**Kick-off: enclosed linear slide actuator**

Small machine builders buy single motorised axes from our catalogue and bolt them into gantries and presses. We need a covered slide, ready to run, at 800 a year.

**Work**
- Travel 550 mm at 200 mm/s, with 2,550 N continuous thrust.
- Carry 120 kg lying flat or 80 kg upright, with the payload's centre up to 150 mm off its mounting face.
- Hold the upright load when power fails.
- Return to a taught position within 0.05 mm.
- Survive a loaded run into either end at full speed.

**Fit**
- The customer's frame is two parallel 40 x 40 mm beams on 136 mm centres, with M8 bolts every 120 mm. The 96 mm gap between them is free to 130 mm below their top faces.
- The payload plate is flat and spans the slide. It takes four M8 on 130 mm (along) x 183 mm, and an 8 mm pin midway along each row.
- Length at most 850 mm, width 220 mm, payload face 110 mm above the beams.
- Mass at most 26 kg with motor.
- The cabinet has a 220 V, 750 W servo drive and 24 V. Its leads end in an M23 plug for motor power, and M12 plugs (IEC 61076-2-101) for feedback and position signals. It needs home and both travel limits.

**Surroundings and service**
- Indoor workshops with dust, chips and splashes from above, but no jets.
- Two shifts a day. Lubrication must be possible with the payload on, and drive adjustment with the slide on its beams.
- Drive parts must be covered against fingers.

**Cost**
Factory cost at most 750 euros, motor included. Process and suppliers are open.

**Design reasoning**

## What the loads ask

Here x runs along the travel and y across it from the middle. Heights count from the underside that sits on the beams.

- **Thrust:** 2,550 N x 0.2 m/s = 510 W. A 750 W motor at 3,000 rpm gives 2.39 N m, so the transmission must turn that into 2,550 N.
- **Upright:** 80 kg and about 4 kg of carriage weigh 84 x 9.81 = 820 N, a third of the thrust.
- **Tilting:** at worst the full thrust works at the payload's centre, 208 mm from a screw 42 high: 2,550 N x 0.208 m = 530 N m.
- **Runaway:** the flat payload holds ½ x 124 x 0.2² = 2.5 J. Screw, pulleys and rotor bring the estimate to 15 J.

## Fitting 550 mm of travel into 850

| Choice | Taken | Alternative at the brief's limits |
|---|---|---|
| Motor place | folded under, between the beams | in line: 770 + 162 = 932 mm long; beside: 170 + 80 = 250 mm wide |
| End of travel | carriage runs over the fixed bearing and pulley | stopping at the bearing retainer adds 84 mm: 854 mm |
| Transmission | ball screw, 5 mm lead | 10 mm lead needs 4.8 N m, twice what the motor gives at 1:1; a belt on a 24 mm radius needs 61 N m, so a reducer, where 7 arcmin of play uses up the 0.05 mm |
| Enclosure | fixed cover, carriage emerging at both sides | a sealing strip closes the gaps, but is a wearing part and a cost that splashes from above don't demand, though fingers do |
| Base | hollow aluminium extrusion | milled from solid: a 21 kg blank for a 7 kg part; steel in this section: about 20 kg for the base alone |

The length adds up: 550 travel + 170 carriage + 2 x 13 overrun + 2 x 12 end plates = 770 mm.

To let the carriage overrun the bearing, the nut sits behind its middle. With the buffers fully crushed, the nut housing still stands 2 mm from the retainer. The carriage's tunnel is 71 high and passes 1.3 mm above the pulley hood.

## Screw, belt and motor

With 85% efficiency, 2.39 N m x 2π x 0.85 / 0.005 m = 2,550 N. The 5 mm lead turns at 2,400 rpm for 200 mm/s, within the motor's 3,000.

The 25 mm screw is rolled, because the cost aim has no room for a ground one. With a root of about 21 mm and 662 mm between bearings, 80% of its critical speed is about 7,200 rpm. Diameter times speed is 60,000, so the nut is ordered with a ball return rated for 70,000.

Two angular contact bearings fix the drive end. At the far end a deep-groove bearing slides in its seat as the screw warms.

A 1:1 belt, with 30 teeth on each pulley, drops 100 mm through a notch in the base. It carries 2.39 N m / 0.0239 m = 100 N, and 300 N at triple torque. At 150 N tension per strand, the slack side just reaches zero at that peak. The motor sits on an adapter that slides 3 mm each way. One screw draws it down and four bolts clamp it.

The upright load asks 820 N x 0.005 / 2π = 0.65 N m of the motor's brake. A ball screw runs back without one.

## Guides and a carriage that reaches round the cover

Two size 20 rails stand 110 apart, with two blocks each. The blocks' 80 mm spacing turns 530 N m into 3,300 N per block, and the flat payload adds 300 N, against a rating of 17.8 kN.

The carriage's arms leave between the base wall at 62 and the cover's lip at 81. They are 14 thick, and 12 at the root over the blocks. The 530 N m loads each payload bolt with 2,040 N, 17.5 mm outside that root. The flat payload adds 300 N here too. On half the carriage's length, less two screw recesses and the 10 mm buffer recess, that gives 2,340 x 17.5 / (55 x 12² / 6) = 31 MPa. 6063-T6 yields at about 160 MPa, and its fatigue strength of about 70 MPa leaves a factor of 2 for notches. The wings rise to 100, 3 mm above the cover, so a flat plate can span it.

Rail seats and bearing seats never line up perfectly. The nut's body therefore has 0.2 mm of room all round in its housing. Its flange screws are tightened with the carriage at the drive end, where the fixed bearing centres the screw.

## Splashes, grease and runaway

Water leaves the cover's lip over a 6 mm gutter inside each base wall, and drains through the end plates.

Four grease nipples lie flush in the wings' outer sides. The fifth, for the nut, is reached through a plugged hole in the far end plate.

Two pads at each carriage end touch 5 mm past the stroke and can crush by 8. With an assumed modulus of 25 MPa a pair gives 1,200 N/mm. It takes 15 J in 5 mm, or in 7.5 mm and 9 kN with rated thrust still on.

## Materials and processes at 800 a year

| Pieces | Material | Process, and what it asks |
|---|---|---|
| Base, cover, carriage | 6063-T6 | extruded; constant section, with locating faces milled on base and carriage |
| End plates, bearing and nut housings, motor plate, adapter | 6061-T6 | milled; related seats in one set-up |
| Bearing retainer | C45 | milled, blackened |
| Spacers | C45 | turned, faces ground parallel |
| Grease sleeve | brass C360 | turned from hexagon bar |
| Buffers | TPU | injection moulded; 1° draft, cored |
| Belt guard, pulley hood, flag, lead strap | DC01, 1.2 mm | laser cut, bent except the strap; guard powder coated, others zinc plated |

About 600 m of base profile a year carries the cost of a die. Rails, blocks, screw set, bearings, motor, belt, pulleys and sensors are bought.

## Leads that never move

Nothing electric rides on the carriage. Three inductive sensors lie in slots in one side of the base, and a steel flag passes them at 1.5 mm. Their leads cross in a groove under the base to a distributor above the motor's tail. All three cabinet leads plug in there, pointing along the slide.

## Assembly and service

1. Fit dowels, sensors and distributor to the base, then rails and blocks.
2. Build up the screw with nut housing, bearing unit and pulley on the bench. Lower it in.
3. Fit the carriage, motor plate, motor and belt.
4. Fit the hood, end plates and guard. Centre the nut, then close the cover.

The guard's screws lie 52 and 96 below the base, under the 40 mm beams. It comes off, and the belt can be tensioned, with the slide mounted.

## Check against the brief

- **Travel and speed:** met by calculation, 550 mm and 200 mm/s, provided that the supplier confirms the nut's speed rating.
- **Thrust:** to be tested. The 2,550 N takes all of the motor's rated torque at an assumed 85% efficiency, with nothing in hand for more friction. If the test finds more, the belt must gear down, as it must for the strips.
- **Payload:** 120 and 80 kg, met by calculation for guides and carriage.
- **Holding upright:** missed if the belt breaks, and to be tested with it whole. The brake acts through the belt, so a broken belt drops the load. Before release, upright use needs a second, spring-applied brake on the ball screw itself, and a switch at the belt that cuts its current when the belt breaks. Their places, the brake's torque above 0.65 N m and the load's drop before it grips have still to be worked out.
- **0.05 mm:** to be tested. The nut is preloaded, but the encoder is on the motor. With the nut 630 mm from the fixed bearing, 7 K of warming lengthens the screw by 630 x 0.0000115 x 7 = 0.05 mm. How warm it runs must be worked out before release; if warmer than that, the carriage needs a linear scale.
- **Run into an end:** to be tested. Driven downward with rated thrust still on, the upright weight takes the pads solid. The drive's triple torque does so lying too: 15 J + 7,650 N x 0.008 m = 76 J, and the pads take 38 J in their 8 mm. So the manual has the drive set to cut torque at the limits, without a braking ramp. Those trip only 4 mm before the pads touch. With the belt geared down by 1.25, rated torque is enough to take the pads solid lying: 2,550 x 1.25 = 3,190 N and at least 15 J would crush the pads by 8.3 mm, and they have 8.
- **Size:** met, 770 long, 200 wide, 100 above the beams and 114 below. The second brake and the strips' way past the wings must fit into the 80 mm of length and 20 of width still free.
- **Beam gap:** met, but thinly. Between the beams the lead strap and the base's earth terminal reach 47 of 48 mm from the middle, which needs straight beams. The guard's screw heads, 95 across, lie below them.
- **Frame and payload patterns:** met, with M8 threads every 120 mm in rows 136 apart below, and four M8 on 130 x 183 mm with an 8 mm hole midway along each row above.
- **Mass:** met by my tally, about 23.3 kg with motor. That leaves 2.7 kg for the strips and the second brake, and the first unit is weighed.
- **Cabinet, home and limits:** met with one M23 and two M12 sockets. Whether the M23's brake pins can feed the second brake too must be checked.
- **Dust, chips and splashes:** to be tested once the strips close the side gaps, which are still open.
- **Lubrication and adjustment:** met. Changing a guide or screw means centring the nut again. Spare sensors come with a field-wired plug, since a moulded one doesn't pass the groove with the slide on its beams.
- **Two shifts a day:** missed at unbroken full thrust and speed, where the nut lasts (16.9 / 2.55)³ = 291 million turns, about 2,000 hours. Lifting only the upright load, it lasts 30 times as long. Question to the buyer: how many hours a year run at full thrust, and for how many years? Twice the life asks for a nut rated 16.9 x 2^(1/3) = 21.3 kN, and for fixed bearings checked to last as long. A longer nut has only 3 mm free before the retainer.
- **Covered drive:** met for belt and pulleys by guard and hood; missed for the screw, since a finger fits through the 19 mm side gaps and can reach it. Before release, both gaps need the sealing strip after all, stiff enough to keep fingers out, and a carriage redrawn to let it pass, since the arms now fill the gaps. The belt must gear down, by at most 3,000 / 2,400 = 1.25, to overcome the strips' drag, and be tensioned to match. None of this is in the model yet: it still has the 1:1 belt and the carriage without room for the strips, and lacks the strips, the second brake and its belt switch.
- **750 euros:** not costed; bought parts, machining and assembly have to be priced and summed before release. The rolled screw and extrusions serve it; the sealing strips and the second brake add to it.

design.py (build123d, millimetres) builds the pieces and their assembly, and ends with product, the parts list, where each made piece names the folder of its shop programs. Its other words: bodies: what moves as one, the first standing still; joins: how the copies of a body hold; joints: a tree, each at 0 in the pose drawn; stops: copies that meet at the end of a range; couples: gears, screws, belts and cables; cables: drawn only; order: each copy with the way it comes from, and how far; show: about six seconds of the product at work; stands: false if it is held, hung or bolted down; mounted: what a wall, door or bench holds; in_place: wound, tied or threaded where it sits; carries: the load of its use; yearly: how many are made in a year; spec: the ratings, loads, sizes and flows of such a product; drives: what moves each axis; tools: tool points with their payload; unit: two parts of one bought reducer or screw. Part 1 of 2:

FILE: design.py
"""Covered ball-screw slide: 550 mm stroke, 25 x 5 screw, 750 W servo motor folded under the base.

x runs along the body from its middle, with the drive at +x. Heights count from the base's underside.
"""

import math

from build123d import *


# Body
LENGTH = 770
WIDTH = 170
HEIGHT = 100  # to the wings' tops
END_T = 12  # end plates
BASE_END = LENGTH / 2 - END_T
STROKE = 550
OVERRUN = 5  # from each end of the stroke until the buffers touch
CARRIAGE_X = -67
BASE_Z = 114  # room under the base for the drive
AXIS_Z = 42  # the ball screw

# Holes for metric screws, by thread size
PITCH = {3: 0.5, 4: 0.7, 5: 0.8, 6: 1, 8: 1.25}
CORE = {3: 2.5, 4: 3.3, 5: 4.2, 6: 5, 8: 6.8}
CLEAR = {3: 3.4, 4: 4.5, 5: 5.5, 6: 6.6, 8: 9}
SINK_D = {4: 8, 5: 10, 6: 11, 8: 15}  # for cap heads, but M8 for a button head
SINK_H = {4: 4.4, 5: 5.5, 6: 6.5, 8: 5}
DRILL_PAST = 3  # pitches of core hole under a blind thread
DRILL_POINT = 0.3  # of a twist drill's diameter
LEAD_IN = 0.5  # chamfer of bores, spigots and dowel holes
EDGE = 0.3  # broken edges and the mouths of threads
DOWEL_D, DOWEL_L = 6, 16
DOWEL_TIGHT = DOWEL_D - 0.02  # reamed under size where a dowel is pressed in
DOWEL_SLOT_L, DOWEL_SLOT_DEEP = 8, 8  # the second dowel of each pair lies in a slot, so that their distance may stray
LOCATOR_D, LOCATOR_DEEP = 8, 12  # H7 holes for the user's ISO 8734 dowels

# Base
WALL_Z, WALL_Y = 62, 78  # top and inner face of the side walls
WALL_BEVEL = 4.5
FLOOR_Z, FLOOR_Y = 12, 44  # the screw channel
SEAT_Z = 36  # rail seats
SHOULDER_Z = 39
FLOAT = 0.3  # room at the second rail and its blocks, which are set by a gauge
GUTTER_Y = 72  # a gutter along each wall takes what runs off the cover
DRAIN_D = 4  # through the end plates
DRAINS = [(s * (GUTTER_Y + WALL_Y) / 2, SEAT_Z + DRAIN_D / 2) for s in (-1, 1)]  # y, z
VOID_Y, VOID_Z = (48, 75.5), (12, 26)  # hollow under each rail
PORT_BOSSES = (56, 15), (61, 22)  # corners left in the hollow for the end screws
SLOT_MOUTH, SLOT_LIP, SLOT_W, SLOT_DEEP = 5.2, 1.8, 8.6, 6.3  # T-slots, slot 5
SIDE_SLOTS_Z = (15, 27)
MOUNT_PITCH, MOUNT_COUNT, MOUNT_Y = 120, 6, 68  # M8 threads for the user's frame; a 40 beam passes the drive under each row
MOUNT_HOLES = [((k - (MOUNT_COUNT - 1) / 2) * MOUNT_PITCH, s * MOUNT_Y) for s in (-1, 1) for k in range(MOUNT_COUNT)]
MOUNT_LOCATORS = [(-k * MOUNT_PITCH, -MOUNT_Y) for k in (2, 0)]
END_SCREWS = {d: [(s * y, z) for s in (-1, 1)] for d, y, z in ((6, 50, 8.5), (8, 68, 29.5))}  # y, z by thread; the upper pair takes the buffers' blow
END_THREAD = {6: 17, 8: 21}
END_DOWELS = [(s * MOUNT_Y, FLOOR_Z / 2) for s in (-1, 1)]  # y, z
END_DOWEL_DEEP = 9
NOTCH_X, NOTCH_Y, NOTCH_R = 340, 29, 7  # the belt drops through the floor here
POCKET_R = 6.5  # corners of milled pockets
WINDOW_X, WINDOW_L, WINDOW_Y, WINDOW_Z = 100, 48, -72, 32  # in one side: sensors go in here, and their leads come out
DUCT_W, DUCT_H, DUCT_END = 14, 4, 18  # a groove in the underside takes the leads across

# Rails and blocks, size 20
RAIL_Y = 55
RAIL_L, RAIL_W, RAIL_H, RAIL_WAIST = 740, 20, 17.5, 14.6
RAIL_PITCH, RAIL_COUNT = 60, 13
RAIL_HOLE, RAIL_SINK_D, RAIL_SINK_H = 6, 9.5, 8.5
RAIL_HOLES = [((k - (RAIL_COUNT - 1) / 2) * RAIL_PITCH, s * RAIL_Y) for s in (-1, 1) for k in range(RAIL_COUNT)]
BLOCK_X = 40
BLOCK_L, BLOCK_STEEL, BLOCK_W, BLOCK_H, BLOCK_GAP = 77.5, 50.5, 44, 30, 4.6
BLOCK_GRID, BLOCK_THREAD = (36, 32), 6
BLOCK_CAP_DROP, BLOCK_PORT = 0.5, 31  # the end caps' tops, and the grease port in one of them
BLOCKS = [(a * BLOCK_X, b * RAIL_Y) for b in (-1, 1) for a in (-1, 1)]
BLOCK_HOLES = [(a * BLOCK_GRID[0] / 2, b * BLOCK_GRID[1] / 2) for a in (-1, 1) for b in (-1, 1)]
BLOCK_SCREWS = sorted(((x + u, y + v) for x, y in BLOCKS for u, v in BLOCK_HOLES), key=lambda p: p[::-1])

# Cover
COVER_Y = 76.5
COVER_T = 2.5
COVER_R = 5
LIP_Z, FLANK_Z, BAND_Z = 81, 91, 97  # heights
BAND_Y, BAND_FOOT_Y = 45, 48
BAND_INSET = 1.5  # the step's inner corners lie so much further in
STRIP_Y, FLUTES, FLUTE_W, FLUTE_DEEP = 30, 5, 2, 0.7  # two fluted strips
COVER_SCREW_Y = 58
COVER_SCREWS = [(a * (LENGTH - END_T) / 2, b * COVER_SCREW_Y) for a in (-1, 1) for b in (-1, 1)]
COVER_THREAD = 15
COVER_PLAY = 0.6  # round the end plates

# Carriage
CARRIAGE_L, CARRIAGE_W = 170, 200
WING_Y, WING_BEVEL = 81.5, 1.5  # the wings' inner faces
WING_ROW_Y, WING_PITCH = 91.5, 130
WING_THREADS = [(a * WING_PITCH / 2, b * WING_ROW_Y) for b in (-1, 1) for a in (-1, 1)]  # M8
WING_THREAD = 20
WING_LOCATORS = [(0, b * WING_ROW_Y) for b in (-1, 1)]
NECK_Z = (64, 78)  # between the base's wall and the cover's lip
PAD_Z = SEAT_Z + BLOCK_H
TUNNEL_Y, TUNNEL_Z = 33, 71  # clears the fixed bearing and the pulley
DECK_Y, DECK_Z = 67, 85
BLOCK_SCREW_Z = NECK_Z[1] - SINK_H[5]
RECESS_X, RECESS_R = CARRIAGE_L / 2 - 10, 4.5  # floors of the recesses in its ends

# Ball screw and nut, 25 x 5, flange to DIN 69051 form B
SCREW_D, LEAD = 25, 5
JOURNAL_D, STUB_D = 17, 15
NUT_D, NUT_L, NUT_FLANGE_D, NUT_FLANGE_T, NUT_FLATS, NUT_PCD = 40, 51, 62, 10, 48, 51
NUT_HOLES = [(NUT_PCD / 2 * math.cos(math.radians(a)), NUT_PCD / 2 * math.sin(math.radians(a))) for a in (0, 45, 135, 180, 225, 315)]  # y, z
NUT_PLAY = 0.02  # its body is g6
NUT_X = -43  # the flange's seat, from the carriage's middle

# Nut housing
HOUSING_L, HOUSING_R, HOUSING_LOW = 42, 32, 25
HOUSING_TOP = TUNNEL_Z - AXIS_Z
HOUSING_BORE = NUT_D + 0.4  # with room for the nut to centre itself on the screw
HOUSING_ROW_Y, HOUSING_PITCH = 26, 28
HOUSING_SCREWS = [((HOUSING_L + a * HOUSING_PITCH) / 2, b * HOUSING_ROW_Y) for b in (-1, 1) for a in (-1, 1)]
HOUSING_DOWELS = [(HOUSING_L / 2, b * HOUSING_ROW_Y) for b in (-1, 1)]
HOUSING_THREAD, HOUSING_DOWEL_DEEP, NUT_THREAD = 14, 9, 17

# Grease ways: from a nipple along a gallery in the carriage, and down through an O-ring
NIPPLE_THREAD, NIPPLE_L = 5.5, 10.5  # DIN 71412 A, M6
PORT_THREAD, RISER_D = NIPPLE_THREAD + 2, 3
ORING_D, ORING_T, ORING_SEAT_D, ORING_SEAT = 3.5, 1.5, 6.6, 0.7  # squeezed by 20%
NIPPLE_Y, NIPPLE_Z = CARRIAGE_W / 2 - NIPPLE_L, 72  # the blocks' nipples lie flush in the wings' outer sides
WING_POCKET_L, WING_POCKET_Z = 44, 82  # room for a 15 coupler on each
BLOCK_PORTS = [(x - math.copysign(BLOCK_PORT, x), y) for x, y in BLOCKS]
BLOCK_GALLERY = NIPPLE_Y - RAIL_Y + CORE[6] / 2
NUT_PORT_X, NUT_NIPPLE_Z, NIPPLE_RECESS_W = NUT_X - NUT_FLANGE_T / 2, 79, 24  # the nut's nipple looks at the far end plate
NUT_GALLERY = RECESS_X + NUT_PORT_X + CORE[6] / 2
SLEEVE_AF, SLEEVE_THREAD, SLEEVE_BORE, SLEEVE_NECK = 10, 6, 2.5, (4.6, 1.5)
SLEEVE_H = TUNNEL_Z - AXIS_Z - NUT_FLATS / 2 - BLOCK_CAP_DROP
SLEEVE_ORING_D, SLEEVE_ORING_T, SLEEVE_SEAT_D, SLEEVE_SEAT = 3, 2.5, 8.1, 1.45  # squeezed by 22%; the thick cord follows the nut wherever that is set
SCALLOP_D, SCALLOP_Z, SCALLOP_DEEP = 20, 33, 1.5  # in the nut housing's face, from the screw's axis: room for the sleeve's corners
GREASE_HOLE, PLUG_SEAT_D = 20, 26  # in the far end plate
PLUG_HEAD_D, PLUG_HEAD_T, PLUG_L, PLUG_WALL, PLUG_RIB = 24, 1.5, 8, 1.5, 0.2

# Fixed and floating bearings, 17 x 40 x 12
BEARING_D, BEARING_W, INNER_RING_D = 40, 12, 24.4
FIXED_X = 298  # where the angular contact pair begins
SPIGOT_IN, SPIGOT_PLAY = 2, 0.1
RETAINER_GAP = 0.5  # its flange stands off the housing by more than the rings' widths stray
SPIGOT_L = SPIGOT_IN + RETAINER_GAP
SUPPORT_X = FIXED_X - SPIGOT_IN
SUPPORT_L, SUPPORT_W, SUPPORT_TOP, SUPPORT_BEVEL = 32, 60, 27, 3
SUPPORT_Z, SUPPORT_SEAT = FLOOR_Z - 0.5, (46, 62, 7)  # its milled seat in the base: height; length, width, corners
SUPPORT_BORE = SPIGOT_IN + 2 * BEARING_W
RELIEF_D, RELIEF_DEEP = 33, 1  # so that shoulders touch the outer rings only
SHAFT_HOLE = 26
SUPPORT_SCREWS = [(x, b * 23) for b in (-1, 1) for x in (7, 25)]
SUPPORT_DOWELS = [(25, b * 10) for b in (-1, 1)]
SUPPORT_THREAD, SUPPORT_DOWEL_IN = 17, 6
RETAINER_T, RETAINER_W, RETAINER_R = 6.5, 48, 6
RETAINER_SCREWS = [(a * 15, b * 21) for a in (-1, 1) for b in (-1, 1)]  # y, z
RETAINER_THREAD = 11
SPACER_D, SPACER_L = 24, 7
LOCKNUT_AF, LOCKNUT_D, LOCKNUT_T = 24, 30, 12  # M17 x 1
SHOULDER_X = FIXED_X - SPACER_L
LOCKNUT_X = FIXED_X + 2 * BEARING_W + SPACER_L
STUB_X = LOCKNUT_X + LOCKNUT_T + 1
FLOATING_X = -364  # the ball thread's far end
TAIL_L = 16
CLIP_GROOVE_D, CLIP_GROOVE_W, CLIP_T = 16.2, 1.1, 1  # DIN 471, 17 x 1
CLIP_LUG, CLIP_BACK, CLIP_LUG_W, CLIP_GAP, CLIP_HOLE = 3.8, 2.3, 3.4, 3.3, 1.7
BOSS_W, BOSS_H, BOSS_R = 52, 10, 12  # on the far end plate
FAR_BORE, FAR_RECESS_D, FAR_RECESS = 15, 28, 19  # depths from the boss's face

# Buffers
# At 25 MPa a pair gives 1200 N/mm. It takes the 15 J of full speed and payload in 5 mm, or in 7.5 with rated thrust still on.
BUFFER_CRUSH = BASE_END - (STROKE + CARRIAGE_L) / 2 - OVERRUN  # 8, until the carriage's end meets the plate
BUFFER_L = CARRIAGE_L / 2 - RECESS_X + BUFFER_CRUSH
BUFFER_W, BUFFER_H, BUFFER_R, BUFFER_DRAFT = 36, 16, 4, 1
BUFFER_WEB, BUFFER_CUP, BUFFER_PITCH, BUFFER_CORE = 4, 8, 18, 5
BUFFER_RECESS_W = 47  # with room to bulge
BUFFERS = [(s * 51, 76) for s in (-1, 1)]  # y, z
BUFFER_SCREWS = [(y + s * BUFFER_PITCH / 2, z) for y, z in BUFFERS for s in (-1, 1)]

# Belt stage, HTD 5M, 1:1
BELT_PITCH, BELT_TEETH, BELT_W = 5, 70, 15
BELT_BACK, BELT_LAND = 1.17, 0.57  # outside and inside the pitch line
BELT_TOOTH = [(0.58, 1.94), (1.07, 1.61), (1.44, 0.97), (1.8, 0)]  # half a tooth: along the belt, below the land
TEETH = 30
CENTRES = (BELT_TEETH - TEETH) * BELT_PITCH / 2
PULLEY_D, PULLEY_FACE, PULLEY_FLANGE_D, PULLEY_FLANGE_T, HUB_D, HUB_L = 46.6, 17, 51, 1.5, 38, 8
GROOVE_DEEP, GROOVE_MOUTH, GROOVE_FLOOR, GROOVE_R = 2.16, 3.25, 3.05, 1.48
PULLEY_L = HUB_L + PULLEY_FACE + 2 * PULLEY_FLANGE_T
BELT_X = STUB_X + PULLEY_FLANGE_T + PULLEY_FACE / 2
KEY_TURN = 4 * 360 / TEETH  # both set screws of a pulley face the open side
KEY_L = 25
KEYS = {15: (5, 3), 19: (6, 3.5)}  # DIN 6885 A, by shaft: width and height, depth in the shaft
KEY_PLAY = 0.3

# Servo motor, 80 mm flange
MOTOR_X, MOTOR_Z = 321, AXIS_Z - CENTRES  # the middle of its flange face
MOTOR_W, MOTOR_FLANGE_T, MOTOR_PILOT_D, MOTOR_PILOT_L, MOTOR_PCD = 80, 8, 70, 3, 90
MOTOR_SHAFT_D, MOTOR_SHAFT_L, MOTOR_JOURNAL_D = 19, 40, 20
STATOR_L, BRAKE_L, ENCODER_L, ENCODER_D = 98, 38, 26, 74
ROTOR_D, ROTOR_SPAN = 42, (22, 82)
MOTOR_BOLT = MOTOR_PCD / 2 * math.cos(math.radians(45))
MOTOR_BOLTS = [(a * MOTOR_BOLT, b * MOTOR_BOLT) for a in (-1, 1) for b in (-1, 1)]
MOTOR_L = STATOR_L + BRAKE_L + ENCODER_L
POWER_Y, ENCODER_Y = -15, 19  # its two sockets, on its tail
FRAME_EARTH = STATOR_L + BRAKE_L / 2  # its earth thread, behind the flange's face
MOTOR_PULLEY_X = STUB_X - HUB_L

# Motor adapter, which slides in the motor plate; heights from the motor's axis
ADAPTER_T, ADAPTER_LOW, ADAPTER_R = 11, -44, 7
ADAPTER_PILOT = MOTOR_PILOT_L + 0.5
PULLEY_HOLE = 52
CLAMP_BOLTS = [(a * 34.5, b * 20) for a in (-1, 1) for b in (-1, 1)]  # y, z
TAKE_UP = 3  # the motor slides so far up to slacken the belt, and down to tension it
DRAW_X, DRAW_THREAD = MOTOR_X + 6.5, 12  # the tension screw

# Motor plate
PLATE_X, PLATE_T, PLATE_Y, PLATE_RIM = MOTOR_X + 1, 21, 44, 5
PLATE_POCKET = MOTOR_X + ADAPTER_T - PLATE_X
ADAPTER_PLAY = 0.2
PLATE_LOW = MOTOR_Z + ADAPTER_LOW - TAKE_UP - PLATE_RIM
PLATE_SCREWS = [(PLATE_X + (PLATE_T + a * 11) / 2, b * 37) for b in (-1, 1) for a in (-1, 1)]
PLATE_DOWELS = [(PLATE_X + PLATE_T / 2, s * 20) for s in (-1, 1)]
PLATE_THREAD, PLATE_DOWEL_IN = 10, 6
GUARD_SCREW_X = PLATE_X + (PLATE_POCKET + PLATE_T) / 2
GUARD_SCREWS = [(s * PLATE_Y, z) for s in (-1, 1) for z in (-52, -96)]  # y, z; below the user's 40 beams, so that the guard comes off a mounted axis
SHEET_THREAD = 8

# Sheet pieces
SHEET_T, BEND_R, CORNER_GAP = 1.2, 1.2, 0.5
BEND_OUT = BEND_R + SHEET_T
GUARD_X, GUARD_BACK = 378, PLATE_X + PLATE_POCKET  # its front face and its rear edge; the tension screw stays open
GUARD_PLAY = 0.8
GUARD_Y = PLATE_Y + 0.1  # inside its sides, with room for the powder coat
GUARD_LOW = PLATE_LOW - GUARD_PLAY - SHEET_T
HOOD_X, HOOD_L, HOOD_TOP = 350.5, 44, 69.7  # over the screw's pulley, between the bearing housing and the end plate
HOOD_FOOT_L, HOOD_FOOT_Y = 26, 43  # the feet leave room for the motor plate's screws
HOOD_SCREWS = [(HOOD_X + (HOOD_L - HOOD_FOOT_L) / 2, s * 37) for s in (-1, 1)]
FLAG_X, FLAG_L, FLAG_LOW, FLAG_R = 41, 30, 10, 3  # under one wing
FLAG_GAP, FLAG_SHIFT = 1.5, 1  # to the sensors' faces; its slots let it be set
FLAG_Y, FLAG_FOOT_Y, FLAG_SCREW_Y = -WIDTH / 2 - FLAG_GAP, -99.5, -95
FLAG_SCREWS = [(FLAG_X + s * 8, FLAG_SCREW_Y) for s in (-1, 1)]
STRAP_Y, STRAP_L, STRAP_W, STRAP_PITCH, STRAP_R = -41, 38, 12, 26, 3
STRAP_SCREWS = [(WINDOW_X + s * STRAP_PITCH / 2, STRAP_Y) for s in (-1, 1)]

# Inductive sensors, flush in the side T-slots
SENSOR_L, SENSOR_SPOT, SENSOR_SCREW_X = 32, 3, 22  # the sensing spot lies so far behind the tip
SENSOR_PLAY, SENSOR_SHOULDER = 0.2, 7.8
LIMIT_PAST, HOME_INSIDE = 1, 5  # switching points, from the ends of the stroke
FAR_LIMIT_X = FLAG_X - (STROKE + FLAG_L) / 2 - LIMIT_PAST
HOME_X = FLAG_X - (STROKE + FLAG_L) / 2 + HOME_INSIDE
NEAR_LIMIT_X = FLAG_X + (STROKE + FLAG_L) / 2 + LIMIT_PAST
SENSORS = [(HOME_X, SIDE_SLOTS_Z[0], 1), (FAR_LIMIT_X, SIDE_SLOTS_Z[1], 1), (NEAR_LIMIT_X, SIDE_SLOTS_Z[1], -1)]  # x, z, the way that its lead leaves
SENSOR_LEAD_D, SENSOR_LEAD_DEEP, SENSOR_LEAD_PITCH, SENSOR_LEAD_R = 3, 4.5, 3.5, 10
LID_L = {1: 285, -1: 170}  # cover strips keep the leads in the T-slots, by the way that they run
LID_W, LID_T, LID_LEG, LID_BARB = 7.2, 0.5, 0.6, 0.35

# Sensor distributor, under the base and over the motor's encoder
DISTRIBUTOR_X, DISTRIBUTOR_L, DISTRIBUTOR_W, DISTRIBUTOR_H = MOTOR_X - MOTOR_L, 24, 74, 17  # x of the face with the ports
LUG_L, LUG_T = 9, 4
DISTRIBUTOR_SCREWS = [(DISTRIBUTOR_X + DISTRIBUTOR_L / 2, s * (DISTRIBUTOR_W + LUG_L) / 2) for s in (-1, 1)]
PORTS_Y, SENSOR_SOCKET_Y, PORTS_Z = (27, 10, -7), -26, -9.5
M8_THREAD, M8_NOSE, M8_NUT, M8_L = 8, 6, (10, 8), 27  # plugs to IEC 61076-2-104

# Sockets and earth
M23 = dict(flange=27, barrel=23, face=20, core=17, ring=6, middle=False, circle=10, pin=2)
M12 = dict(flange=15, barrel=12, face=14, core=9, ring=7, middle=True, circle=5.5, pin=0.8)  # IEC 61076-2-101
M12_FIVE = {**M12, "ring": 4, "pin": 1}  # so that the sensors' 24 V plug can't enter the encoder's socket
SOCKET_FLANGE_T, SOCKET_TAIL, SOCKET_KEY = 4, 8, 1.4
BOND_AT = (250, 43)  # the base's earth screw; the spot is masked for anodising

# Standard parts
CAP_HEAD = {4: (7, 3), 5: (8.5, 4), 6: (10, 5)}  # ISO 4762: head, key
BUTTON_HEAD = {3: (5.7, 1.65, 2), 4: (7.6, 2.2, 2.5), 6: (10.5, 3.3, 4), 8: (14, 4.4, 5)}  # ISO 7380: head, height, key
BOLT_L, BOLT_AF, BOLT_HEAD, BOLT_FLANGE = 20, 10, 6.6, (14.2, 1.1)  # DIN 6921, M6
RING_T, RING_L, RING_WIRE_Z = 0.75, 17, 2.2
WASHER_D, WASHER_HOLE, WASHER_T = 7.6, 4.1, 0.9  # DIN 127 B, M4
TIPPED_D, TIPPED_L, TIPPED_SOCKET, TIP_D, TIP_OUT, TIP_IN = 4, 6, 2.5, 1.9, 0.9, 1  # set screw with a brass tip

UP = (Align.CENTER, Align.CENTER, Align.MIN)
DOWN = (Align.CENTER, Align.CENTER, Align.MAX)


# Sections and hole shapes


def outline(corners):
    """A face through corners (u, v) or (u, v, radius)."""
    with BuildSketch() as face:
        Polygon(*[c[:2] for c in corners], align=None)
        for radius in sorted({c[2] for c in corners if len(c) > 2}):
            spots = [c[:2] for c in corners if c[2:] == (radius,)]
            fillet([v for v in face.vertices() if any(math.dist((v.X, v.Y), p) < 1e-6 for p in spots)], radius)
    return face.sketch


def flipped(corners):
    return [(-c[0], *c[1:]) for c in reversed(corners)]


def both_sides(half):
    return half + flipped(half)


def turned(corners):
    """A solid of revolution about z through corners (r, z)."""
    with BuildPart() as solid:
        with BuildSketch(Plane.XZ):
            Polygon(*corners, align=None)
        revolve(axis=Axis.Z)
    return solid.part


def bore(d, depth, mouth=LEAD_IN):
    return turned([(0, 0), (0, -depth), (d / 2, -depth), (d / 2, -mouth), (d / 2 + mouth, 0)])


def reamed(d, depth):
    """A blind dowel hole that ends in the drill's point."""
    return turned([(0, 0), (0, -depth - DRILL_POINT * d), (d / 2, -depth), (d / 2, -LEAD_IN), (d / 2 + LEAD_IN, 0)])


def dowel_slot(turn=0):
    """As wide as a dowel, H7, with its lead-in; it points at the other dowel of the pair"""
    with BuildPart() as slot:
        with BuildSketch():
            SlotOverall(DOWEL_SLOT_L + 2 * LEAD_IN, DOWEL_D + 2 * LEAD_IN, rotation=turn)
        extrude(amount=-LEAD_IN, taper=45)
        extrude(slot.faces().sort_by(Axis.Z)[0], amount=DOWEL_SLOT_DEEP - LEAD_IN)
    return slot.part


def tapped(d, depth):
    """A blind thread with its chamfer and the core hole under it."""
    drilled = depth + DRILL_PAST * PITCH[d]
    return turned([(0, 0), (0, -drilled), (CORE[d] / 2, -drilled), (CORE[d] / 2, -depth), (d / 2, -depth), (d / 2, -EDGE), (d / 2 + EDGE, 0)])


def gallery(depth):
    """A nipple's M6 thread, whose core hole runs on as a grease way and ends in the drill's point."""
    r = CORE[6] / 2
    return turned([(0, 0), (0, -depth - DRILL_POINT * CORE[6]), (r, -depth), (r, -PORT_THREAD), (3, -PORT_THREAD), (3, -EDGE), (3 + EDGE, 0)])


def counterbore(d, depth, sink=None):
    sink = sink or SINK_H[d]
    return turned([(0, 0), (0, -depth), (CLEAR[d] / 2, -depth), (CLEAR[d] / 2, -sink), (SINK_D[d] / 2, -sink), (SINK_D[d] / 2, 0)])


def facing(way, *points):
    """Places at the points, with their z axis along way."""
    return [Plane(p, x_dir=(0, 1, 0) if way[0] else (1, 0, 0), z_dir=way).location for p in points]


def cut(shape, way, points):
    """Sinks a hole shape into the part being built, at points on a face that looks along way."""
    with Locations(*facing(way, *points)):
        add(shape, mode=Mode.SUBTRACT)


def end_edges(part):
    """The edges round both ends of an extrusion along x."""
    edges = part.edges().group_by(Axis.X)
    return edges[0] + edges[-1]


PX, NX, PY, NY, PZ, NZ = (1, 0, 0), (-1, 0, 0), (0, 1, 0), (0, -1, 0), (0, 0, 1), (0, 0, -1)

T_SLOT_SIDE = [(SLOT_MOUTH / 2, 0, 0.4), (SLOT_MOUTH / 2, SLOT_LIP, 0.4), (SLOT_W / 2, SLOT_LIP, 0.4), (SLOT_W / 2, SLOT_DEEP, 0.4)]
T_SLOT = both_sides(T_SLOT_SIDE)  # across, deep, radius


def base_section(stock=0):
    """The extrusion, with stock on its underside, rail seats and shoulders."""
    shoulder = RAIL_Y + RAIL_W / 2 - stock
    return both_sides([
        (WIDTH / 2, -stock),
        *[(WIDTH / 2 - deep, z - across, r) for z in SIDE_SLOTS_Z for across, deep, r in T_SLOT],
        (WIDTH / 2, WALL_Z - WALL_BEVEL, 1), (WIDTH / 2 - WALL_BEVEL, WALL_Z, 1), (WALL_Y, WALL_Z, 0.5),
        (WALL_Y, SEAT_Z, 1), (GUTTER_Y, SEAT_Z, 1), (GUTTER_Y, SHOULDER_Z, 0.5),
        (shoulder, SHOULDER_Z), (shoulder, SEAT_Z + stock), (FLOOR_Y, SEAT_Z + stock), (FLOOR_Y, FLOOR_Z, 0.5),
    ])


def base_hull():
    """Its outside, without slots and channel."""
    return both_sides([(WIDTH / 2, 0), (WIDTH / 2, WALL_Z - WALL_BEVEL, 1), (WIDTH / 2 - WALL_BEVEL, WALL_Z, 1)])


def base_voids():
    (y0, y1), (z0, z1), ((low_y, low_z), (high_y, high_z)) = VOID_Y, VOID_Z, PORT_BOSSES
    void = [(low_y, z0, 1), (y1, z0, 1), (y1, high_z, 2), (high_y, high_z, 1.5), (high_y, z1, 2), (y0, z1, 2), (y0, low_z, 2), (low_y, low_z, 1.5)]
    return [void, flipped(void)]


def cover_section():
    flutes = [(STRIP_Y + (FLUTES - k) * FLUTE_W / 2, BAND_Z - FLUTE_DEEP * (k % 2)) for k in range(2 * FLUTES + 1)]
    return both_sides([
        (BAND_Y - BAND_INSET, BAND_Z - COVER_T, 0.5), (BAND_FOOT_Y - BAND_INSET, FLANK_Z - COVER_T, 3.5),
        (COVER_Y - COVER_T, FLANK_Z - COVER_T, COVER_R - COVER_T), (COVER_Y - COVER_T, LIP_Z, 1), (COVER_Y, LIP_Z, 1),
        (COVER_Y, FLANK_Z, COVER_R), (BAND_FOOT_Y, FLANK_Z, 1), (BAND_Y, BAND_Z, 2), *flutes,
    ])


def carriage_section(stock=0):
    """The winged extrusion, with stock on the block pads, in the tunnel and on the wings' tops."""
    shoulder, (low, high) = RAIL_Y + BLOCK_W / 2 - stock, NECK_Z
    return both_sides([
        (TUNNEL_Y - stock, TUNNEL_Z - stock), (TUNNEL_Y - stock, PAD_Z - stock), (shoulder, PAD_Z - stock), (shoulder, low),
        (CARRIAGE_W / 2, low, 1), (CARRIAGE_W / 2, HEIGHT + stock), (WING_Y + WING_BEVEL + stock, HEIGHT + stock), (WING_Y, HEIGHT - WING_BEVEL),
        (WING_Y, high, 2), (DECK_Y + DECK_Z - high, high, 3), (DECK_Y, DECK_Z, 3),
    ])


def end_plate_outline():
    """It follows the base, carries the walls' bevel on up, and fills the cover."""
    side, bevel_z = COVER_Y - COVER_T - COVER_PLAY, WALL_Z - WALL_BEVEL
    return both_sides([
        (WIDTH / 2, 0, 1), (WIDTH / 2, bevel_z, 1), (side, bevel_z + WIDTH / 2 - side, 5), (side, FLANK_Z - COVER_T, 3),
        (BAND_FOOT_Y - COVER_T, FLANK_Z - COVER_T, 4.5), (BAND_Y - COVER_T, BAND_Z - COVER_T - COVER_PLAY, 2),
    ])


def boss_outline():
    return both_sides([(BOSS_W / 2, AXIS_Z - BOSS_W / 2, BOSS_R), (BOSS_W / 2, AXIS_Z + BOSS_W / 2, BOSS_R)])


def support_outline():
    return both_sides([(SUPPORT_W / 2, SUPPORT_Z - AXIS_Z), (SUPPORT_W / 2, SUPPORT_TOP - SUPPORT_BEVEL), (SUPPORT_W / 2 - SUPPORT_BEVEL, SUPPORT_TOP)])


def retainer_outline():
    return both_sides([(RETAINER_W / 2, -SUPPORT_TOP, RETAINER_R), (RETAINER_W / 2, SUPPORT_TOP, RETAINER_R)])


def housing_outline():
    """Square on top; its lower corners are rounded about the bore."""
    return both_sides([(HOUSING_R, -HOUSING_LOW, 20), (HOUSING_R, HOUSING_TOP, 1)])


def adapter_outline():
    return both_sides([(MOTOR_W / 2, ADAPTER_LOW, ADAPTER_R), (MOTOR_W / 2, MOTOR_W / 2, ADAPTER_R)])


def motor_plate_outline():
    return both_sides([(PLATE_Y, PLATE_LOW, 3), (PLATE_Y, 0, 1)])


def plate_pocket_outline():
    side = (MOTOR_W + ADAPTER_PLAY) / 2
    return both_sides([(side, MOTOR_Z + ADAPTER_LOW - TAKE_UP, POCKET_R), (side, MOTOR_Z + MOTOR_W / 2 + TAKE_UP, POCKET_R)])


def end_recesses():
    """Of the carriage: which end, y and width. Four take the buffers, and one the nut's nipple."""
    return [(s, y, BUFFER_RECESS_W) for s in (-1, 1) for y, _ in BUFFERS] + [(-1, 0, NIPPLE_RECESS_W)]


# Made pieces


def make_base():
    with BuildPart() as base:
        with BuildSketch(Plane.YZ):
            add(outline(base_hull()))
        extrude(amount=BASE_END, both=True)
        with BuildSketch():  # window into both side slots
            with Locations((WINDOW_X, WINDOW_Y)):
                RectangleRounded(WINDOW_L, WINDOW_L, POCKET_R, align=(Align.CENTER, Align.MAX))
        extrude(amount=WINDOW_Z, mode=Mode.SUBTRACT)
        mouths = base.edges(Select.NEW).group_by(Axis.Y)[0]
        with BuildSketch():  # lead groove
            SlotCenterPoint((WINDOW_X, (WINDOW_Y + DUCT_END) / 2), (WINDOW_X, DUCT_END), DUCT_W)
        extrude(amount=DUCT_H, mode=Mode.SUBTRACT)
        mouths += base.edges(Select.NEW).group_by(Axis.Y)[0]
        chamfer(mouths + end_edges(base) + base.edges().group_by(Axis.Z)[0], EDGE)
        with BuildSketch(Plane.YZ):  # channel, slots and hollows
            add(outline(base_section()))
            for void in base_voids():
                add(outline(void), mode=Mode.SUBTRACT)
        extrude(amount=LENGTH / 2, both=True, mode=Mode.INTERSECT)
        with Locations((0, RAIL_Y + FLOAT, SEAT_Z)):  # room beside the second rail
            Box(LENGTH, RAIL_W, RAIL_H, align=UP, mode=Mode.SUBTRACT)
        with BuildSketch():  # belt notch
            with Locations((BASE_END, 0)):
                RectangleRounded(2 * (BASE_END - NOTCH_X), 2 * NOTCH_Y, NOTCH_R)
        extrude(amount=FLOOR_Z, mode=Mode.SUBTRACT)
        with BuildSketch(Plane.XY.offset(SUPPORT_Z)):  # seat of the bearing housing
            with Locations((SUPPORT_X + SUPPORT_L / 2, 0)):
                RectangleRounded(*SUPPORT_SEAT)
        extrude(amount=FLOOR_Z - SUPPORT_Z, mode=Mode.SUBTRACT)
        cut(bore(5, SEAT_Z - VOID_Z[1], EDGE), PZ, [(x, y, SEAT_Z) for x, y in RAIL_HOLES])
        cut(bore(8, VOID_Z[0], EDGE), NZ, [(x, y, 0) for x, y in MOUNT_HOLES])
        cut(bore(LOCATOR_D, VOID_Z[0]), NZ, [(x, y, 0) for x, y in MOUNT_LOCATORS])
        with Locations(*PLATE_SCREWS):
            Cylinder(CLEAR[5] / 2, FLOOR_Z, align=UP, mode=Mode.SUBTRACT)
        cut(bore(DOWEL_TIGHT, FLOOR_Z), NZ, [(x, y, 0) for x, y in PLATE_DOWELS])
        cut(bore(4, FLOOR_Z, EDGE), NZ, [(x, y, 0) for x, y in HOOD_SCREWS])
        cut(tapped(4, SHEET_THREAD), NZ, [(x, y, 0) for x, y in [*STRAP_SCREWS, *DISTRIBUTOR_SCREWS, BOND_AT]])
        cut(counterbore(6, FLOOR_Z), NZ, [(SUPPORT_X + x, y, 0) for x, y in SUPPORT_SCREWS])
        cut(bore(DOWEL_TIGHT, FLOOR_Z), PZ, [(SUPPORT_X + x, y, SUPPORT_Z) for x, y in SUPPORT_DOWELS])
        for way in (PX, NX):
            for d, places in END_SCREWS.items():
                cut(tapped(d, END_THREAD[d]), way, [(way[0] * BASE_END, y, z) for y, z in places])
            cut(reamed(DOWEL_TIGHT, END_DOWEL_DEEP + 1), way, [(way[0] * BASE_END, y, z) for y, z in END_DOWELS])
    return base.part


def make_cover():
    with BuildPart() as cover:
        with BuildSketch(Plane.YZ):
            add(outline(cover_section()))
        extrude(amount=LENGTH / 2, both=True)
        chamfer(end_edges(cover), EDGE)
        with Locations(*[(x, y, FLANK_Z) for x, y in COVER_SCREWS]):
            Hole(CLEAR[6] / 2)
    return cover.part


def make_carriage():
    with BuildPart() as carriage:
        with BuildSketch(Plane.YZ):
            add(outline(carriage_section()))
        extrude(amount=CARRIAGE_L / 2, both=True)
        chamfer(carriage.edges().filter_by(Axis.X).group_by(Axis.Z)[-1].sort_by(Axis.Y)[::3], EDGE)  # the wings' outer edges
        chamfer(end_edges(carriage), EDGE)
        with Locations((0, RAIL_Y + FLOAT, PAD_Z)):  # room beside the second rail's blocks
            Box(CARRIAGE_L, BLOCK_W, BLOCK_H, align=DOWN, mode=Mode.SUBTRACT)
        with BuildSketch():  # recesses in the ends
            for end, y, width in end_recesses():
                with Locations((end * CARRIAGE_L / 2, y)):
                    RectangleRounded(CARRIAGE_L - 2 * RECESS_X, width, RECESS_R)
        extrude(amount=DECK_Z, mode=Mode.SUBTRACT)
        with BuildSketch():  # pockets under the wings' tops for the nipples
            with GridLocations(1, CARRIAGE_W, 1, 2):
                RectangleRounded(WING_POCKET_L, 2 * NIPPLE_L, POCKET_R)
        extrude(amount=WING_POCKET_Z, mode=Mode.SUBTRACT)
        chamfer([e for e in carriage.edges(Select.NEW) if e.center().Z < NECK_Z[0] + EDGE or abs(e.center().Y) > CARRIAGE_W / 2 - EDGE], EDGE)
        cut(bore(CORE[8], HEIGHT - NECK_Z[0]), PZ, [(x, y, HEIGHT) for x, y in WING_THREADS])
        cut(bore(8, WING_THREAD), PZ, [(x, y, HEIGHT) for x, y in WING_THREADS])
        cut(bore(LOCATOR_D, LOCATOR_DEEP + 1), PZ, [(x, y, HEIGHT) for x, y in WING_LOCATORS])
        cut(counterbore(5, DECK_Z - PAD_Z, DECK_Z - BLOCK_SCREW_Z), PZ, [(x, y, DECK_Z) for x, y in BLOCK_SCREWS])
        cut(counterbore(6, DECK_Z - TUNNEL_Z), PZ, [(NUT_X + x, y, DECK_Z) for x, y in HOUSING_SCREWS])
        dowels = [(NUT_X + x, y, TUNNEL_Z) for x, y in HOUSING_DOWELS]
        cut(dowel_slot(90), NZ, dowels[1:])
        cut(bore(DOWEL_D, DECK_Z - TUNNEL_Z), NZ, dowels)  # H7
        for way in (PX, NX):
            cut(tapped(4, SHEET_THREAD), way, [(way[0] * RECESS_X, y, z) for y, z in BUFFER_SCREWS])
        cut(tapped(3, SHEET_THREAD), NZ, [(x, y, NECK_Z[0]) for x, y in FLAG_SCREWS])
        for x, y in BLOCK_PORTS:  # grease ways
            cut(gallery(BLOCK_GALLERY), PY if y > 0 else NY, [(x, math.copysign(NIPPLE_Y, y), NIPPLE_Z)])
        cut(gallery(NUT_GALLERY), NX, [(-RECESS_X, 0, NUT_NIPPLE_Z)])
        with Locations(*[(x, y, NIPPLE_Z) for x, y in BLOCK_PORTS], (NUT_PORT_X, 0, NUT_NIPPLE_Z)):
            Cylinder(RISER_D / 2, DECK_Z - PAD_Z, align=DOWN, mode=Mode.SUBTRACT)
    return carriage.part


def make_drive_end_plate():
    """Its inner face lies on x = 0, its outer face on x = END_T."""
    with BuildPart() as plate:
        with BuildSketch(Plane.YZ):
            add(outline(end_plate_outline()))
        extrude(amount=END_T, dir=PX)
        for d, places in END_SCREWS.items():
            cut(counterbore(d, END_T), PX, [(END_T, y, z) for y, z in places])
        dowels = [(0, y, z) for y, z in END_DOWELS]
        cut(dowel_slot(), NX, dowels[1:])
        cut(bore(DOWEL_D, END_T), NX, dowels)  # H7
        cut(bore(DRAIN_D, END_T, EDGE), NX, [(0, y, z) for y, z in DRAINS])
        inner, outer = (plate.faces().sort_by(Axis.X)[k] for k in (0, -1))
        chamfer(inner.outer_wire().edges() + outer.edges(), EDGE)
        cut(tapped(6, COVER_THREAD), PZ, [(END_T / 2, s * COVER_SCREW_Y, FLANK_Z - COVER_T) for s in (-1, 1)])
    return plate.part


def make_far_end_plate():
    with BuildPart() as plate:
        add(make_drive_end_plate())
        with BuildSketch(Plane.YZ):  # boss for the floating bearing
            add(outline(boss_outline()))
        extrude(amount=BOSS_H, dir=NX)
        cut(bore(BEARING_D, FAR_BORE), NX, [(-BOSS_H, 0, AXIS_Z)])  # H7: the outer ring slides as the screw warms
        cut(bore(FAR_RECESS_D, FAR_RECESS), NX, [(-BOSS_H, 0, AXIS_Z)])  # room for the circlip
        cut(bore(GREASE_HOLE, END_T), PX, [(END_T - PLUG_HEAD_T, 0, NUT_NIPPLE_Z)])  # the grease gun's way to the nut's nipple
        cut(bore(PLUG_SEAT_D, PLUG_HEAD_T, EDGE), PX, [(END_T, 0, NUT_NIPPLE_Z)])
    return plate.part


def make_bearing_housing():
    """Holds the angular contact pair; the screw's axis is x"""
    with BuildPart() as housing:
        with BuildSketch(Plane.YZ):
            add(outline(support_outline()))
        extrude(amount=SUPPORT_L, dir=PX)
        cut(bore(BEARING_D, SUPPORT_BORE), NX, [(0, 0, 0)])  # H7
        cut(bore(RELIEF_D, SUPPORT_BORE + RELIEF_DEEP), NX, [(0, 0, 0)])
        cut(bore(SHAFT_HOLE, SUPPORT_L), PX, [(SUPPORT_L, 0, 0)])
        cut(tapped(4, RETAINER_THREAD), NX, [(0, y, z) for y, z in RETAINER_SCREWS])
        cut(tapped(6, SUPPORT_THREAD), NZ, [(x, y, SUPPORT_Z - AXIS_Z) for x, y in SUPPORT_SCREWS])
        dowels = [(x, y, SUPPORT_Z - AXIS_Z) for x, y in SUPPORT_DOWELS]
        cut(bore(DOWEL_D, SUPPORT_DOWEL_IN + 2), NZ, dowels[:1])  # H7
        cut(dowel_slot(90), NZ, dowels[1:])
    return housing.part


def make_bearing_retainer():
    """Its spigot, toward +x, clamps the outer rings; its flange stays clear of the housing"""
    with BuildPart() as retainer:
        with BuildSketch(Plane.YZ):
            Circle((BEARING_D - SPIGOT_PLAY) / 2)
        extrude(amount=SPIGOT_L)
        chamfer(retainer.edges().group_by(Axis.X)[-1], EDGE)
        with BuildSketch(Plane.YZ):
            add(outline(retainer_outline()))
        extrude(amount=RETAINER_T, dir=NX)
        cut(bore(RELIEF_D, RELIEF_DEEP, EDGE), PX, [(SPIGOT_L, 0, 0)])
        cut(bore(SHAFT_HOLE, RETAINER_T + SPIGOT_L), NX, [(-RETAINER_T, 0, 0)])
        cut(counterbore(4, RETAINER_T), NX, [(-RETAINER_T, y, z) for y, z in RETAINER_SCREWS])
    return retainer.part


def make_spacer():
    """Bears on an inner ring; its faces are ground parallel"""
    with BuildPart() as spacer:
        with BuildSketch():
            Circle(SPACER_D / 2)
            Circle(JOURNAL_D / 2, mode=Mode.SUBTRACT)  # H7 on the h6 journal
        extrude(amount=SPACER_L)
        chamfer(spacer.edges().filter_by(GeomType.CIRCLE), EDGE)
    return spacer.part


def make_nut_housing():
    """The nut's flange seats on x = 0"""
    with BuildPart() as housing:
        with BuildSketch(Plane.YZ):
            add(outline(housing_outline()))
        extrude(amount=HOUSING_L, dir=PX)
        cut(bore(HOUSING_BORE, HOUSING_L), NX, [(0, 0, 0)])
        cut(bore(HOUSING_BORE, 1), PX, [(HOUSING_L, 0, 0)])
        with BuildSketch(Plane.YZ):  # scallop beside the grease sleeve
            with Locations((0, SCALLOP_Z)):
                Circle(SCALLOP_D / 2)
        extrude(amount=SCALLOP_DEEP, dir=PX, mode=Mode.SUBTRACT)
        cut(tapped(6, NUT_THREAD), NX, [(0, y, z) for y, z in NUT_HOLES])
        cut(tapped(6, HOUSING_THREAD), PZ, [(x, y, HOUSING_TOP) for x, y in HOUSING_SCREWS])
        cut(bore(DOWEL_TIGHT, HOUSING_DOWEL_DEEP + 1), PZ, [(x, y, HOUSING_TOP) for x, y in HOUSING_DOWELS])
    return housing.part


def make_grease_sleeve():
    """Screws into the nut's M6 port, and holds an O-ring up to the carriage; its head stands on z = 0"""
    neck, neck_l = SLEEVE_NECK
    with BuildPart() as sleeve:
        with BuildSketch():
            RegularPolygon(SLEEVE_AF / 2, 6, major_radius=False)
        extrude(amount=SLEEVE_H)
        add(turned([*shank(6, SLEEVE_THREAD)[:-1], (3, -neck_l), (neck / 2, -neck_l), (neck / 2, 0), (0, 0)]))
        with Locations((0, 0, SLEEVE_H)):
            CounterBoreHole(SLEEVE_BORE / 2, SLEEVE_SEAT_D / 2, SLEEVE_SEAT)
    return sleeve.part


def make_motor_adapter():
    """Takes an 80 mm servo flange (pilot 70, four holes on a 90 circle) on x = 0; the motor's axis is x"""
    with BuildPart() as adapter:
        with BuildSketch(Plane.YZ):
            add(outline(adapter_outline()))
            Circle(PULLEY_HOLE / 2, mode=Mode.SUBTRACT)
        extrude(amount=ADAPTER_T, dir=PX)
        cut(bore(MOTOR_PILOT_D, ADAPTER_PILOT), NX, [(0, 0, 0)])  # H7
        cut(bore(6, ADAPTER_T, EDGE), NX, [(0, y, z) for y, z in MOTOR_BOLTS])
        cut(bore(6, ADAPTER_T, EDGE), PX, [(ADAPTER_T, y, z) for y, z in CLAMP_BOLTS])
        cut(tapped(4, DRAW_THREAD), NZ, [(DRAW_X - MOTOR_X, 0, ADAPTER_LOW)])
    return adapter.part


def make_motor_plate():
    """Hangs under the base; its pocket, open to x = 0, guides the adapter, and its lower rim bears the tension screw"""
    with BuildPart() as plate:
        with BuildSketch(Plane.YZ):
            add(outline(motor_plate_outline()))
            with Locations((0, MOTOR_Z)):
                SlotCenterToCenter(2 * TAKE_UP, PULLEY_HOLE, rotation=90, mode=Mode.SUBTRACT)
                with Locations(*CLAMP_BOLTS):
                    SlotCenterToCenter(2 * TAKE_UP, CLEAR[6], rotation=90, mode=Mode.SUBTRACT)
        extrude(amount=PLATE_T, dir=PX)
        with BuildSketch(Plane.YZ):
            add(outline(plate_pocket_outline()))
        extrude(amount=PLATE_POCKET, dir=PX, mode=Mode.SUBTRACT)
        chamfer(plate.faces().sort_by(Axis.X)[0].inner_wires()[0].edges(), LEAD_IN)
        cut(tapped(5, PLATE_THREAD), PZ, [(x - PLATE_X, y, 0) for x, y in PLATE_SCREWS])
        dowels = [(x - PLATE_X, y, 0) for x, y in PLATE_DOWELS]
        cut(bore(DOWEL_D, PLATE_DOWEL_IN + 2), PZ, dowels[:1])  # H7
        cut(dowel_slot(90), PZ, dowels[1:])
        with Locations((DRAW_X - PLATE_X, 0, PLATE_LOW)):
            Cylinder(CLEAR[4] / 2, PLATE_RIM, align=UP, mode=Mode.SUBTRACT)
        for y, z in GUARD_SCREWS:
            cut(tapped(4, SHEET_THREAD), PY if y > 0 else NY, [(GUARD_SCREW_X - PLATE_X, y, z)])
    return plate.part


def make_buffer():
    """A drafted polyurethane pad; its screws' heads lie in cups, deeper than it can be crushed"""
    with BuildPart() as buffer:
        with BuildSketch():
            RectangleRounded(BUFFER_W, BUFFER_H, BUFFER_R)
        extrude(amount=BUFFER_L, taper=BUFFER_DRAFT)
        fillet(buffer.edges().group_by(Axis.Z)[-1], 0.8)
        with BuildSketch(Plane.XY.offset(BUFFER_WEB)):  # two cups, and a core between them for even walls
            with GridLocations(BUFFER_PITCH, 1, 2, 1):
                Circle(BUFFER_CUP / 2)
            Circle(BUFFER_CORE / 2)
        extrude(amount=BUFFER_L - BUFFER_WEB, taper=-BUFFER_DRAFT, mode=Mode.SUBTRACT)
        with GridLocations(BUFFER_PITCH, 1, 2, 1):
            Hole(CLEAR[4] / 2)
    return buffer.part


def make_belt_guard():
    """A front with two sides and a bottom folded back from it"""
    inner, bend_z = GUARD_X - SHEET_T, GUARD_LOW + BEND_OUT
    with BuildPart() as guard:
        with BuildSketch(Plane.XY.offset(bend_z)):  # front and side bends
            side = [(GUARD_X - BEND_OUT - 1, GUARD_Y), (inner, GUARD_Y, BEND_R)], [(GUARD_X, GUARD_Y + SHEET_T, BEND_OUT), (GUARD_X - BEND_OUT - 1, GUARD_Y + SHEET_T)]
            other = [[(c[0], -c[1], *c[2:]) for c in reversed(run)] for run in side]
            add(outline(side[0] + other[0] + other[1] + side[1]))
        extrude(amount=-bend_z - GUARD_PLAY, dir=PZ)
        for y in (GUARD_Y + SHEET_T, -GUARD_Y):  # sides
            with BuildSketch(Plane.XZ.offset(-y)):
                add(outline([(GUARD_BACK, GUARD_LOW, 2), (GUARD_X - BEND_OUT, GUARD_LOW), (GUARD_X - BEND_OUT, -GUARD_PLAY), (GUARD_BACK, -GUARD_PLAY, 2)]))
            extrude(amount=SHEET_T, dir=NY)
        with BuildSketch(Plane.XZ):  # bottom bend
            add(outline([(GUARD_X - BEND_OUT - 1, GUARD_LOW), (GUARD_X, GUARD_LOW, BEND_OUT), (GUARD_X, bend_z + 1), (inner, bend_z + 1),
                         (inner, GUARD_LOW + SHEET_T, BEND_R), (GUARD_X - BEND_OUT - 1, GUARD_LOW + SHEET_T)]))
        extrude(amount=GUARD_Y - BEND_R, both=True)
        with Locations((GUARD_BACK, 0, GUARD_LOW)):  # bottom
            Box(GUARD_X - BEND_OUT - GUARD_BACK, 2 * (GUARD_Y - CORNER_GAP), SHEET_T, align=(Align.MIN, Align.CENTER, Align.MIN))
        with Locations(*facing(PY, *[(GUARD_SCREW_X, y, z) for y, z in GUARD_SCREWS])):
            Hole(CLEAR[4] / 2, 2 * SHEET_T)
    return guard.part

def make_pulley_hood():
    """Keeps fingers and the screw's grease off the belt; the carriage's tunnel passes over it"""
    out, foot = NOTCH_Y + SHEET_T, FLOOR_Z + SHEET_T
    with BuildPart() as hood:
        with BuildSketch(Plane.YZ):
            add(outline(both_sides([(NOTCH_Y, HOOD_TOP - SHEET_T, BEND_R), (NOTCH_Y, FLOOR_Z, BEND_OUT), (HOOD_FOOT_Y, FLOOR_Z), (HOOD_FOOT_Y, foot),
                                    (out, foot, BEND_R), (out, HOOD_TOP, BEND_OUT)])))
        extrude(amount=HOOD_L / 2, both=True)
        with Locations((-HOOD_FOOT_L / 2, 0, FLOOR_Z)):  # the feet are shorter than the legs
            Box(HOOD_L - HOOD_FOOT_L, 2 * HOOD_FOOT_Y, BEND_OUT, align=UP, mode=Mode.SUBTRACT)
        with Locations(*[(x - HOOD_X, y, foot) for x, y in HOOD_SCREWS]):
            Hole(CLEAR[4] / 2, 2 * SHEET_T)
    return hood.part


def make_lead_strap():
    """Holds the sensor leads up in their groove"""
    with BuildPart() as strap:
        with BuildSketch():
            RectangleRounded(STRAP_L, STRAP_W, STRAP_R)
            with GridLocations(STRAP_PITCH, 1, 2, 1):
                Circle(CLEAR[4] / 2, mode=Mode.SUBTRACT)
        extrude(amount=SHEET_T)
    return strap.part


def make_flag():
    """Its foot lies under a wing, and its blade hangs past both side slots"""
    top, out = NECK_Z[0], FLAG_Y - SHEET_T
    with BuildPart() as flag:
        with BuildSketch(Plane.YZ):
            add(outline([(FLAG_Y, FLAG_LOW), (FLAG_Y, top, BEND_OUT), (FLAG_FOOT_Y, top), (FLAG_FOOT_Y, top - SHEET_T), (out, top - SHEET_T, BEND_R), (out, FLAG_LOW)]))
        extrude(amount=FLAG_L / 2, both=True)
        fillet(flag.edges().filter_by(Axis.Y).group_by(Axis.Z)[0], FLAG_R)
        with BuildSketch(Plane.XY.offset(top)):  # open slots
            for x, y in FLAG_SCREWS:
                SlotCenterPoint((x - FLAG_X, FLAG_FOOT_Y), (x - FLAG_X, y + FLAG_SHIFT), CLEAR[3])
        extrude(amount=-SHEET_T, mode=Mode.SUBTRACT)
    return flag.part


# Bought guides, screw and bearings


def rail_section(play=0):
    w, waist, h = RAIL_W / 2 + play, RAIL_WAIST / 2 + play, RAIL_H
    return outline(both_sides([(w, -play), (w, 0.45 * h), (waist, 0.58 * h), (waist, 0.68 * h), (w, 0.8 * h), (w, 0.95 * h + play), (w - 0.05 * h, h + play)]))


def make_rail():
    with BuildPart() as rail:
        with BuildSketch(Plane.YZ):
            add(rail_section())
        extrude(amount=RAIL_L / 2, both=True)
        with Locations((0, 0, RAIL_H)):
            with GridLocations(RAIL_PITCH, 1, RAIL_COUNT, 1):
                CounterBoreHole(RAIL_HOLE / 2, RAIL_SINK_D / 2, RAIL_SINK_H)
    return rail.part


def make_guide_block():
    """A steel body between two end caps with their seals; the grease port lies in the top of the cap at -x."""
    with BuildPart() as block:
        with Locations((0, 0, BLOCK_GAP)):
            Box(BLOCK_STEEL, BLOCK_W, BLOCK_H - BLOCK_GAP, align=UP)
        chamfer(block.edges().filter_by(Axis.X).group_by(Axis.Z)[-1], 0.6)
        for length, inset in ((BLOCK_L - 3, BLOCK_CAP_DROP), (BLOCK_L, 2)):  # ball returns, end seals
            with BuildSketch(Plane.YZ):
                with Locations((0, (BLOCK_GAP + BLOCK_H - inset) / 2)):
                    RectangleRounded(BLOCK_W - inset, BLOCK_H - inset - BLOCK_GAP, 1.5)
            extrude(amount=length / 2, both=True)
        with BuildSketch(Plane.YZ):  # the balls, which run in this gap without play, are left out
            add(rail_section(0.05))
        extrude(amount=BLOCK_L, both=True, mode=Mode.SUBTRACT)
        with Locations(*[(x, y, BLOCK_H) for x, y in BLOCK_HOLES]):
            Hole(5 / 2, BLOCK_THREAD)
        with Locations((-BLOCK_PORT, 0, BLOCK_H - BLOCK_CAP_DROP)):
            CounterBoreHole(RISER_D / 2, ORING_SEAT_D / 2, ORING_SEAT, 4)
    return block.part


def key_seat(shaft, x):
    """Cuts a keyway into the part being built, a shaft along z; it faces +x."""
    width, deep = KEYS[shaft]
    with BuildSketch(Plane.YZ.offset(shaft / 2 - deep), mode=Mode.PRIVATE) as seat:
        with Locations((0, x)):
            SlotOverall(KEY_L, width, rotation=90)
    extrude(seat.sketch, amount=width, dir=PX, mode=Mode.SUBTRACT)


def make_ball_screw():
    """Along z, which becomes the body's x; the ball thread is drawn plain, at its major diameter"""
    r, j, s, g = SCREW_D / 2, JOURNAL_D / 2, STUB_D / 2, CLIP_GROOVE_D / 2
    tail, groove, end = FLOATING_X - TAIL_L, FLOATING_X - BEARING_W, STUB_X + PULLEY_L
    with BuildPart() as screw:
        add(turned([(0, tail), (j - LEAD_IN, tail), (j, tail + LEAD_IN), (j, groove - CLIP_GROOVE_W), (g, groove - CLIP_GROOVE_W), (g, groove), (j, groove),
                    (j, FLOATING_X), (r - 1, FLOATING_X), (r, FLOATING_X + 1), (r, SHOULDER_X - 1), (r - 1, SHOULDER_X), (j, SHOULDER_X),
                    (j, STUB_X), (s, STUB_X), (s, end - LEAD_IN), (s - LEAD_IN, end), (0, end)]))
        key_seat(STUB_D, STUB_X + PULLEY_L / 2)
    return screw.part


def make_ball_nut():
    """Its flange's seat lies on z = 0, its body above; the flats face along y, and one has the grease port."""
    with BuildPart() as nut:
        Cylinder(NUT_FLANGE_D / 2, NUT_FLANGE_T, align=DOWN)
        Box(NUT_FLANGE_D, NUT_FLATS, NUT_FLANGE_T, align=DOWN, mode=Mode.INTERSECT)
        with Locations(*NUT_HOLES):
            Hole(CLEAR[6] / 2)
        Cylinder((NUT_D - NUT_PLAY) / 2, NUT_L - NUT_FLANGE_T, align=UP)
        chamfer(nut.edges().filter_by(GeomType.CIRCLE).sort_by(Axis.Z)[-1], 0.8)
        Hole(SCREW_D / 2)
        with Locations((0, 0, -NUT_FLANGE_T), (0, 0, NUT_L - NUT_FLANGE_T)):  # the wipers lie sunk in its ends
            Hole((SCREW_D + NUT_D) / 4, 1)
        cut(bore(6, PORT_THREAD, EDGE), PY, [(0, NUT_FLATS / 2, -NUT_FLANGE_T / 2)])
    return nut.part


def make_inner_ring():
    with BuildPart() as ring:
        Cylinder(INNER_RING_D / 2, BEARING_W, align=UP)
        Hole(JOURNAL_D / 2)
    return ring.part


def make_outer_ring():
    """With its balls and seals, which lie back from the faces."""
    r, seal, land = INNER_RING_D / 2 + 0.05, 0.3, RELIEF_D / 2
    return turned([(r, seal), (land, seal), (land, 0), (BEARING_D / 2, 0), (BEARING_D / 2, BEARING_W), (land, BEARING_W), (land, BEARING_W - seal), (r, BEARING_W - seal)])


def make_locknut():
    with BuildPart() as nut:
        with BuildSketch():
            Circle(LOCKNUT_D / 2)
            Rectangle(LOCKNUT_AF, LOCKNUT_AF, rotation=45, mode=Mode.INTERSECT)
            Circle(JOURNAL_D / 2, mode=Mode.SUBTRACT)
        extrude(amount=LOCKNUT_T)
        cut(bore(4, LOCKNUT_D / 2, EDGE), PX, [(LOCKNUT_D / 2, 0, LOCKNUT_T / 2)])
    return nut.part


def make_circlip():
    inner, across = CLIP_GROOVE_D / 2, (CLIP_GAP + CLIP_LUG_W) / 2
    with BuildPart() as clip:
        with BuildSketch():
            with Locations((0, 0.2 * CLIP_BACK)):
                Circle(inner + 0.8 * CLIP_BACK)
            with Locations((-across, -0.6 * inner), (across, -0.6 * inner)):
                Rectangle(CLIP_LUG_W, inner + CLIP_LUG, align=(Align.CENTER, Align.MAX))
            Circle(inner + CLIP_LUG, mode=Mode.INTERSECT)
            Circle(inner, mode=Mode.SUBTRACT)
            Rectangle(CLIP_GAP, inner + 2 * CLIP_LUG, align=(Align.CENTER, Align.MAX), mode=Mode.SUBTRACT)
            down = math.sqrt((inner + CLIP_LUG - CLIP_HOLE) ** 2 - across**2)
            with Locations((-across, -down), (across, -down)):
                Circle(CLIP_HOLE / 2, mode=Mode.SUBTRACT)
        extrude(amount=CLIP_T)
    return clip.part


def make_grease_nipple():
    """DIN 71412 A, M6."""
    with BuildPart() as nipple:
        add(turned([(0, -NIPPLE_THREAD), (2.4, -NIPPLE_THREAD), (3, -5), (3, 3), (2.45, 4.4), (2.45, 5.8), (3.25, 6.8), (3.25, 7.9), (1.6, NIPPLE_L), (0, NIPPLE_L)]))
        with BuildSketch():
            RegularPolygon(3.5, 6, major_radius=False)
        extrude(amount=3)
    return nipple.part


def make_o_ring(d, cord):
    """Its middle lies on z = 0."""
    with BuildPart() as ring:
        Torus((d + cord) / 2, cord / 2)
    return ring.part
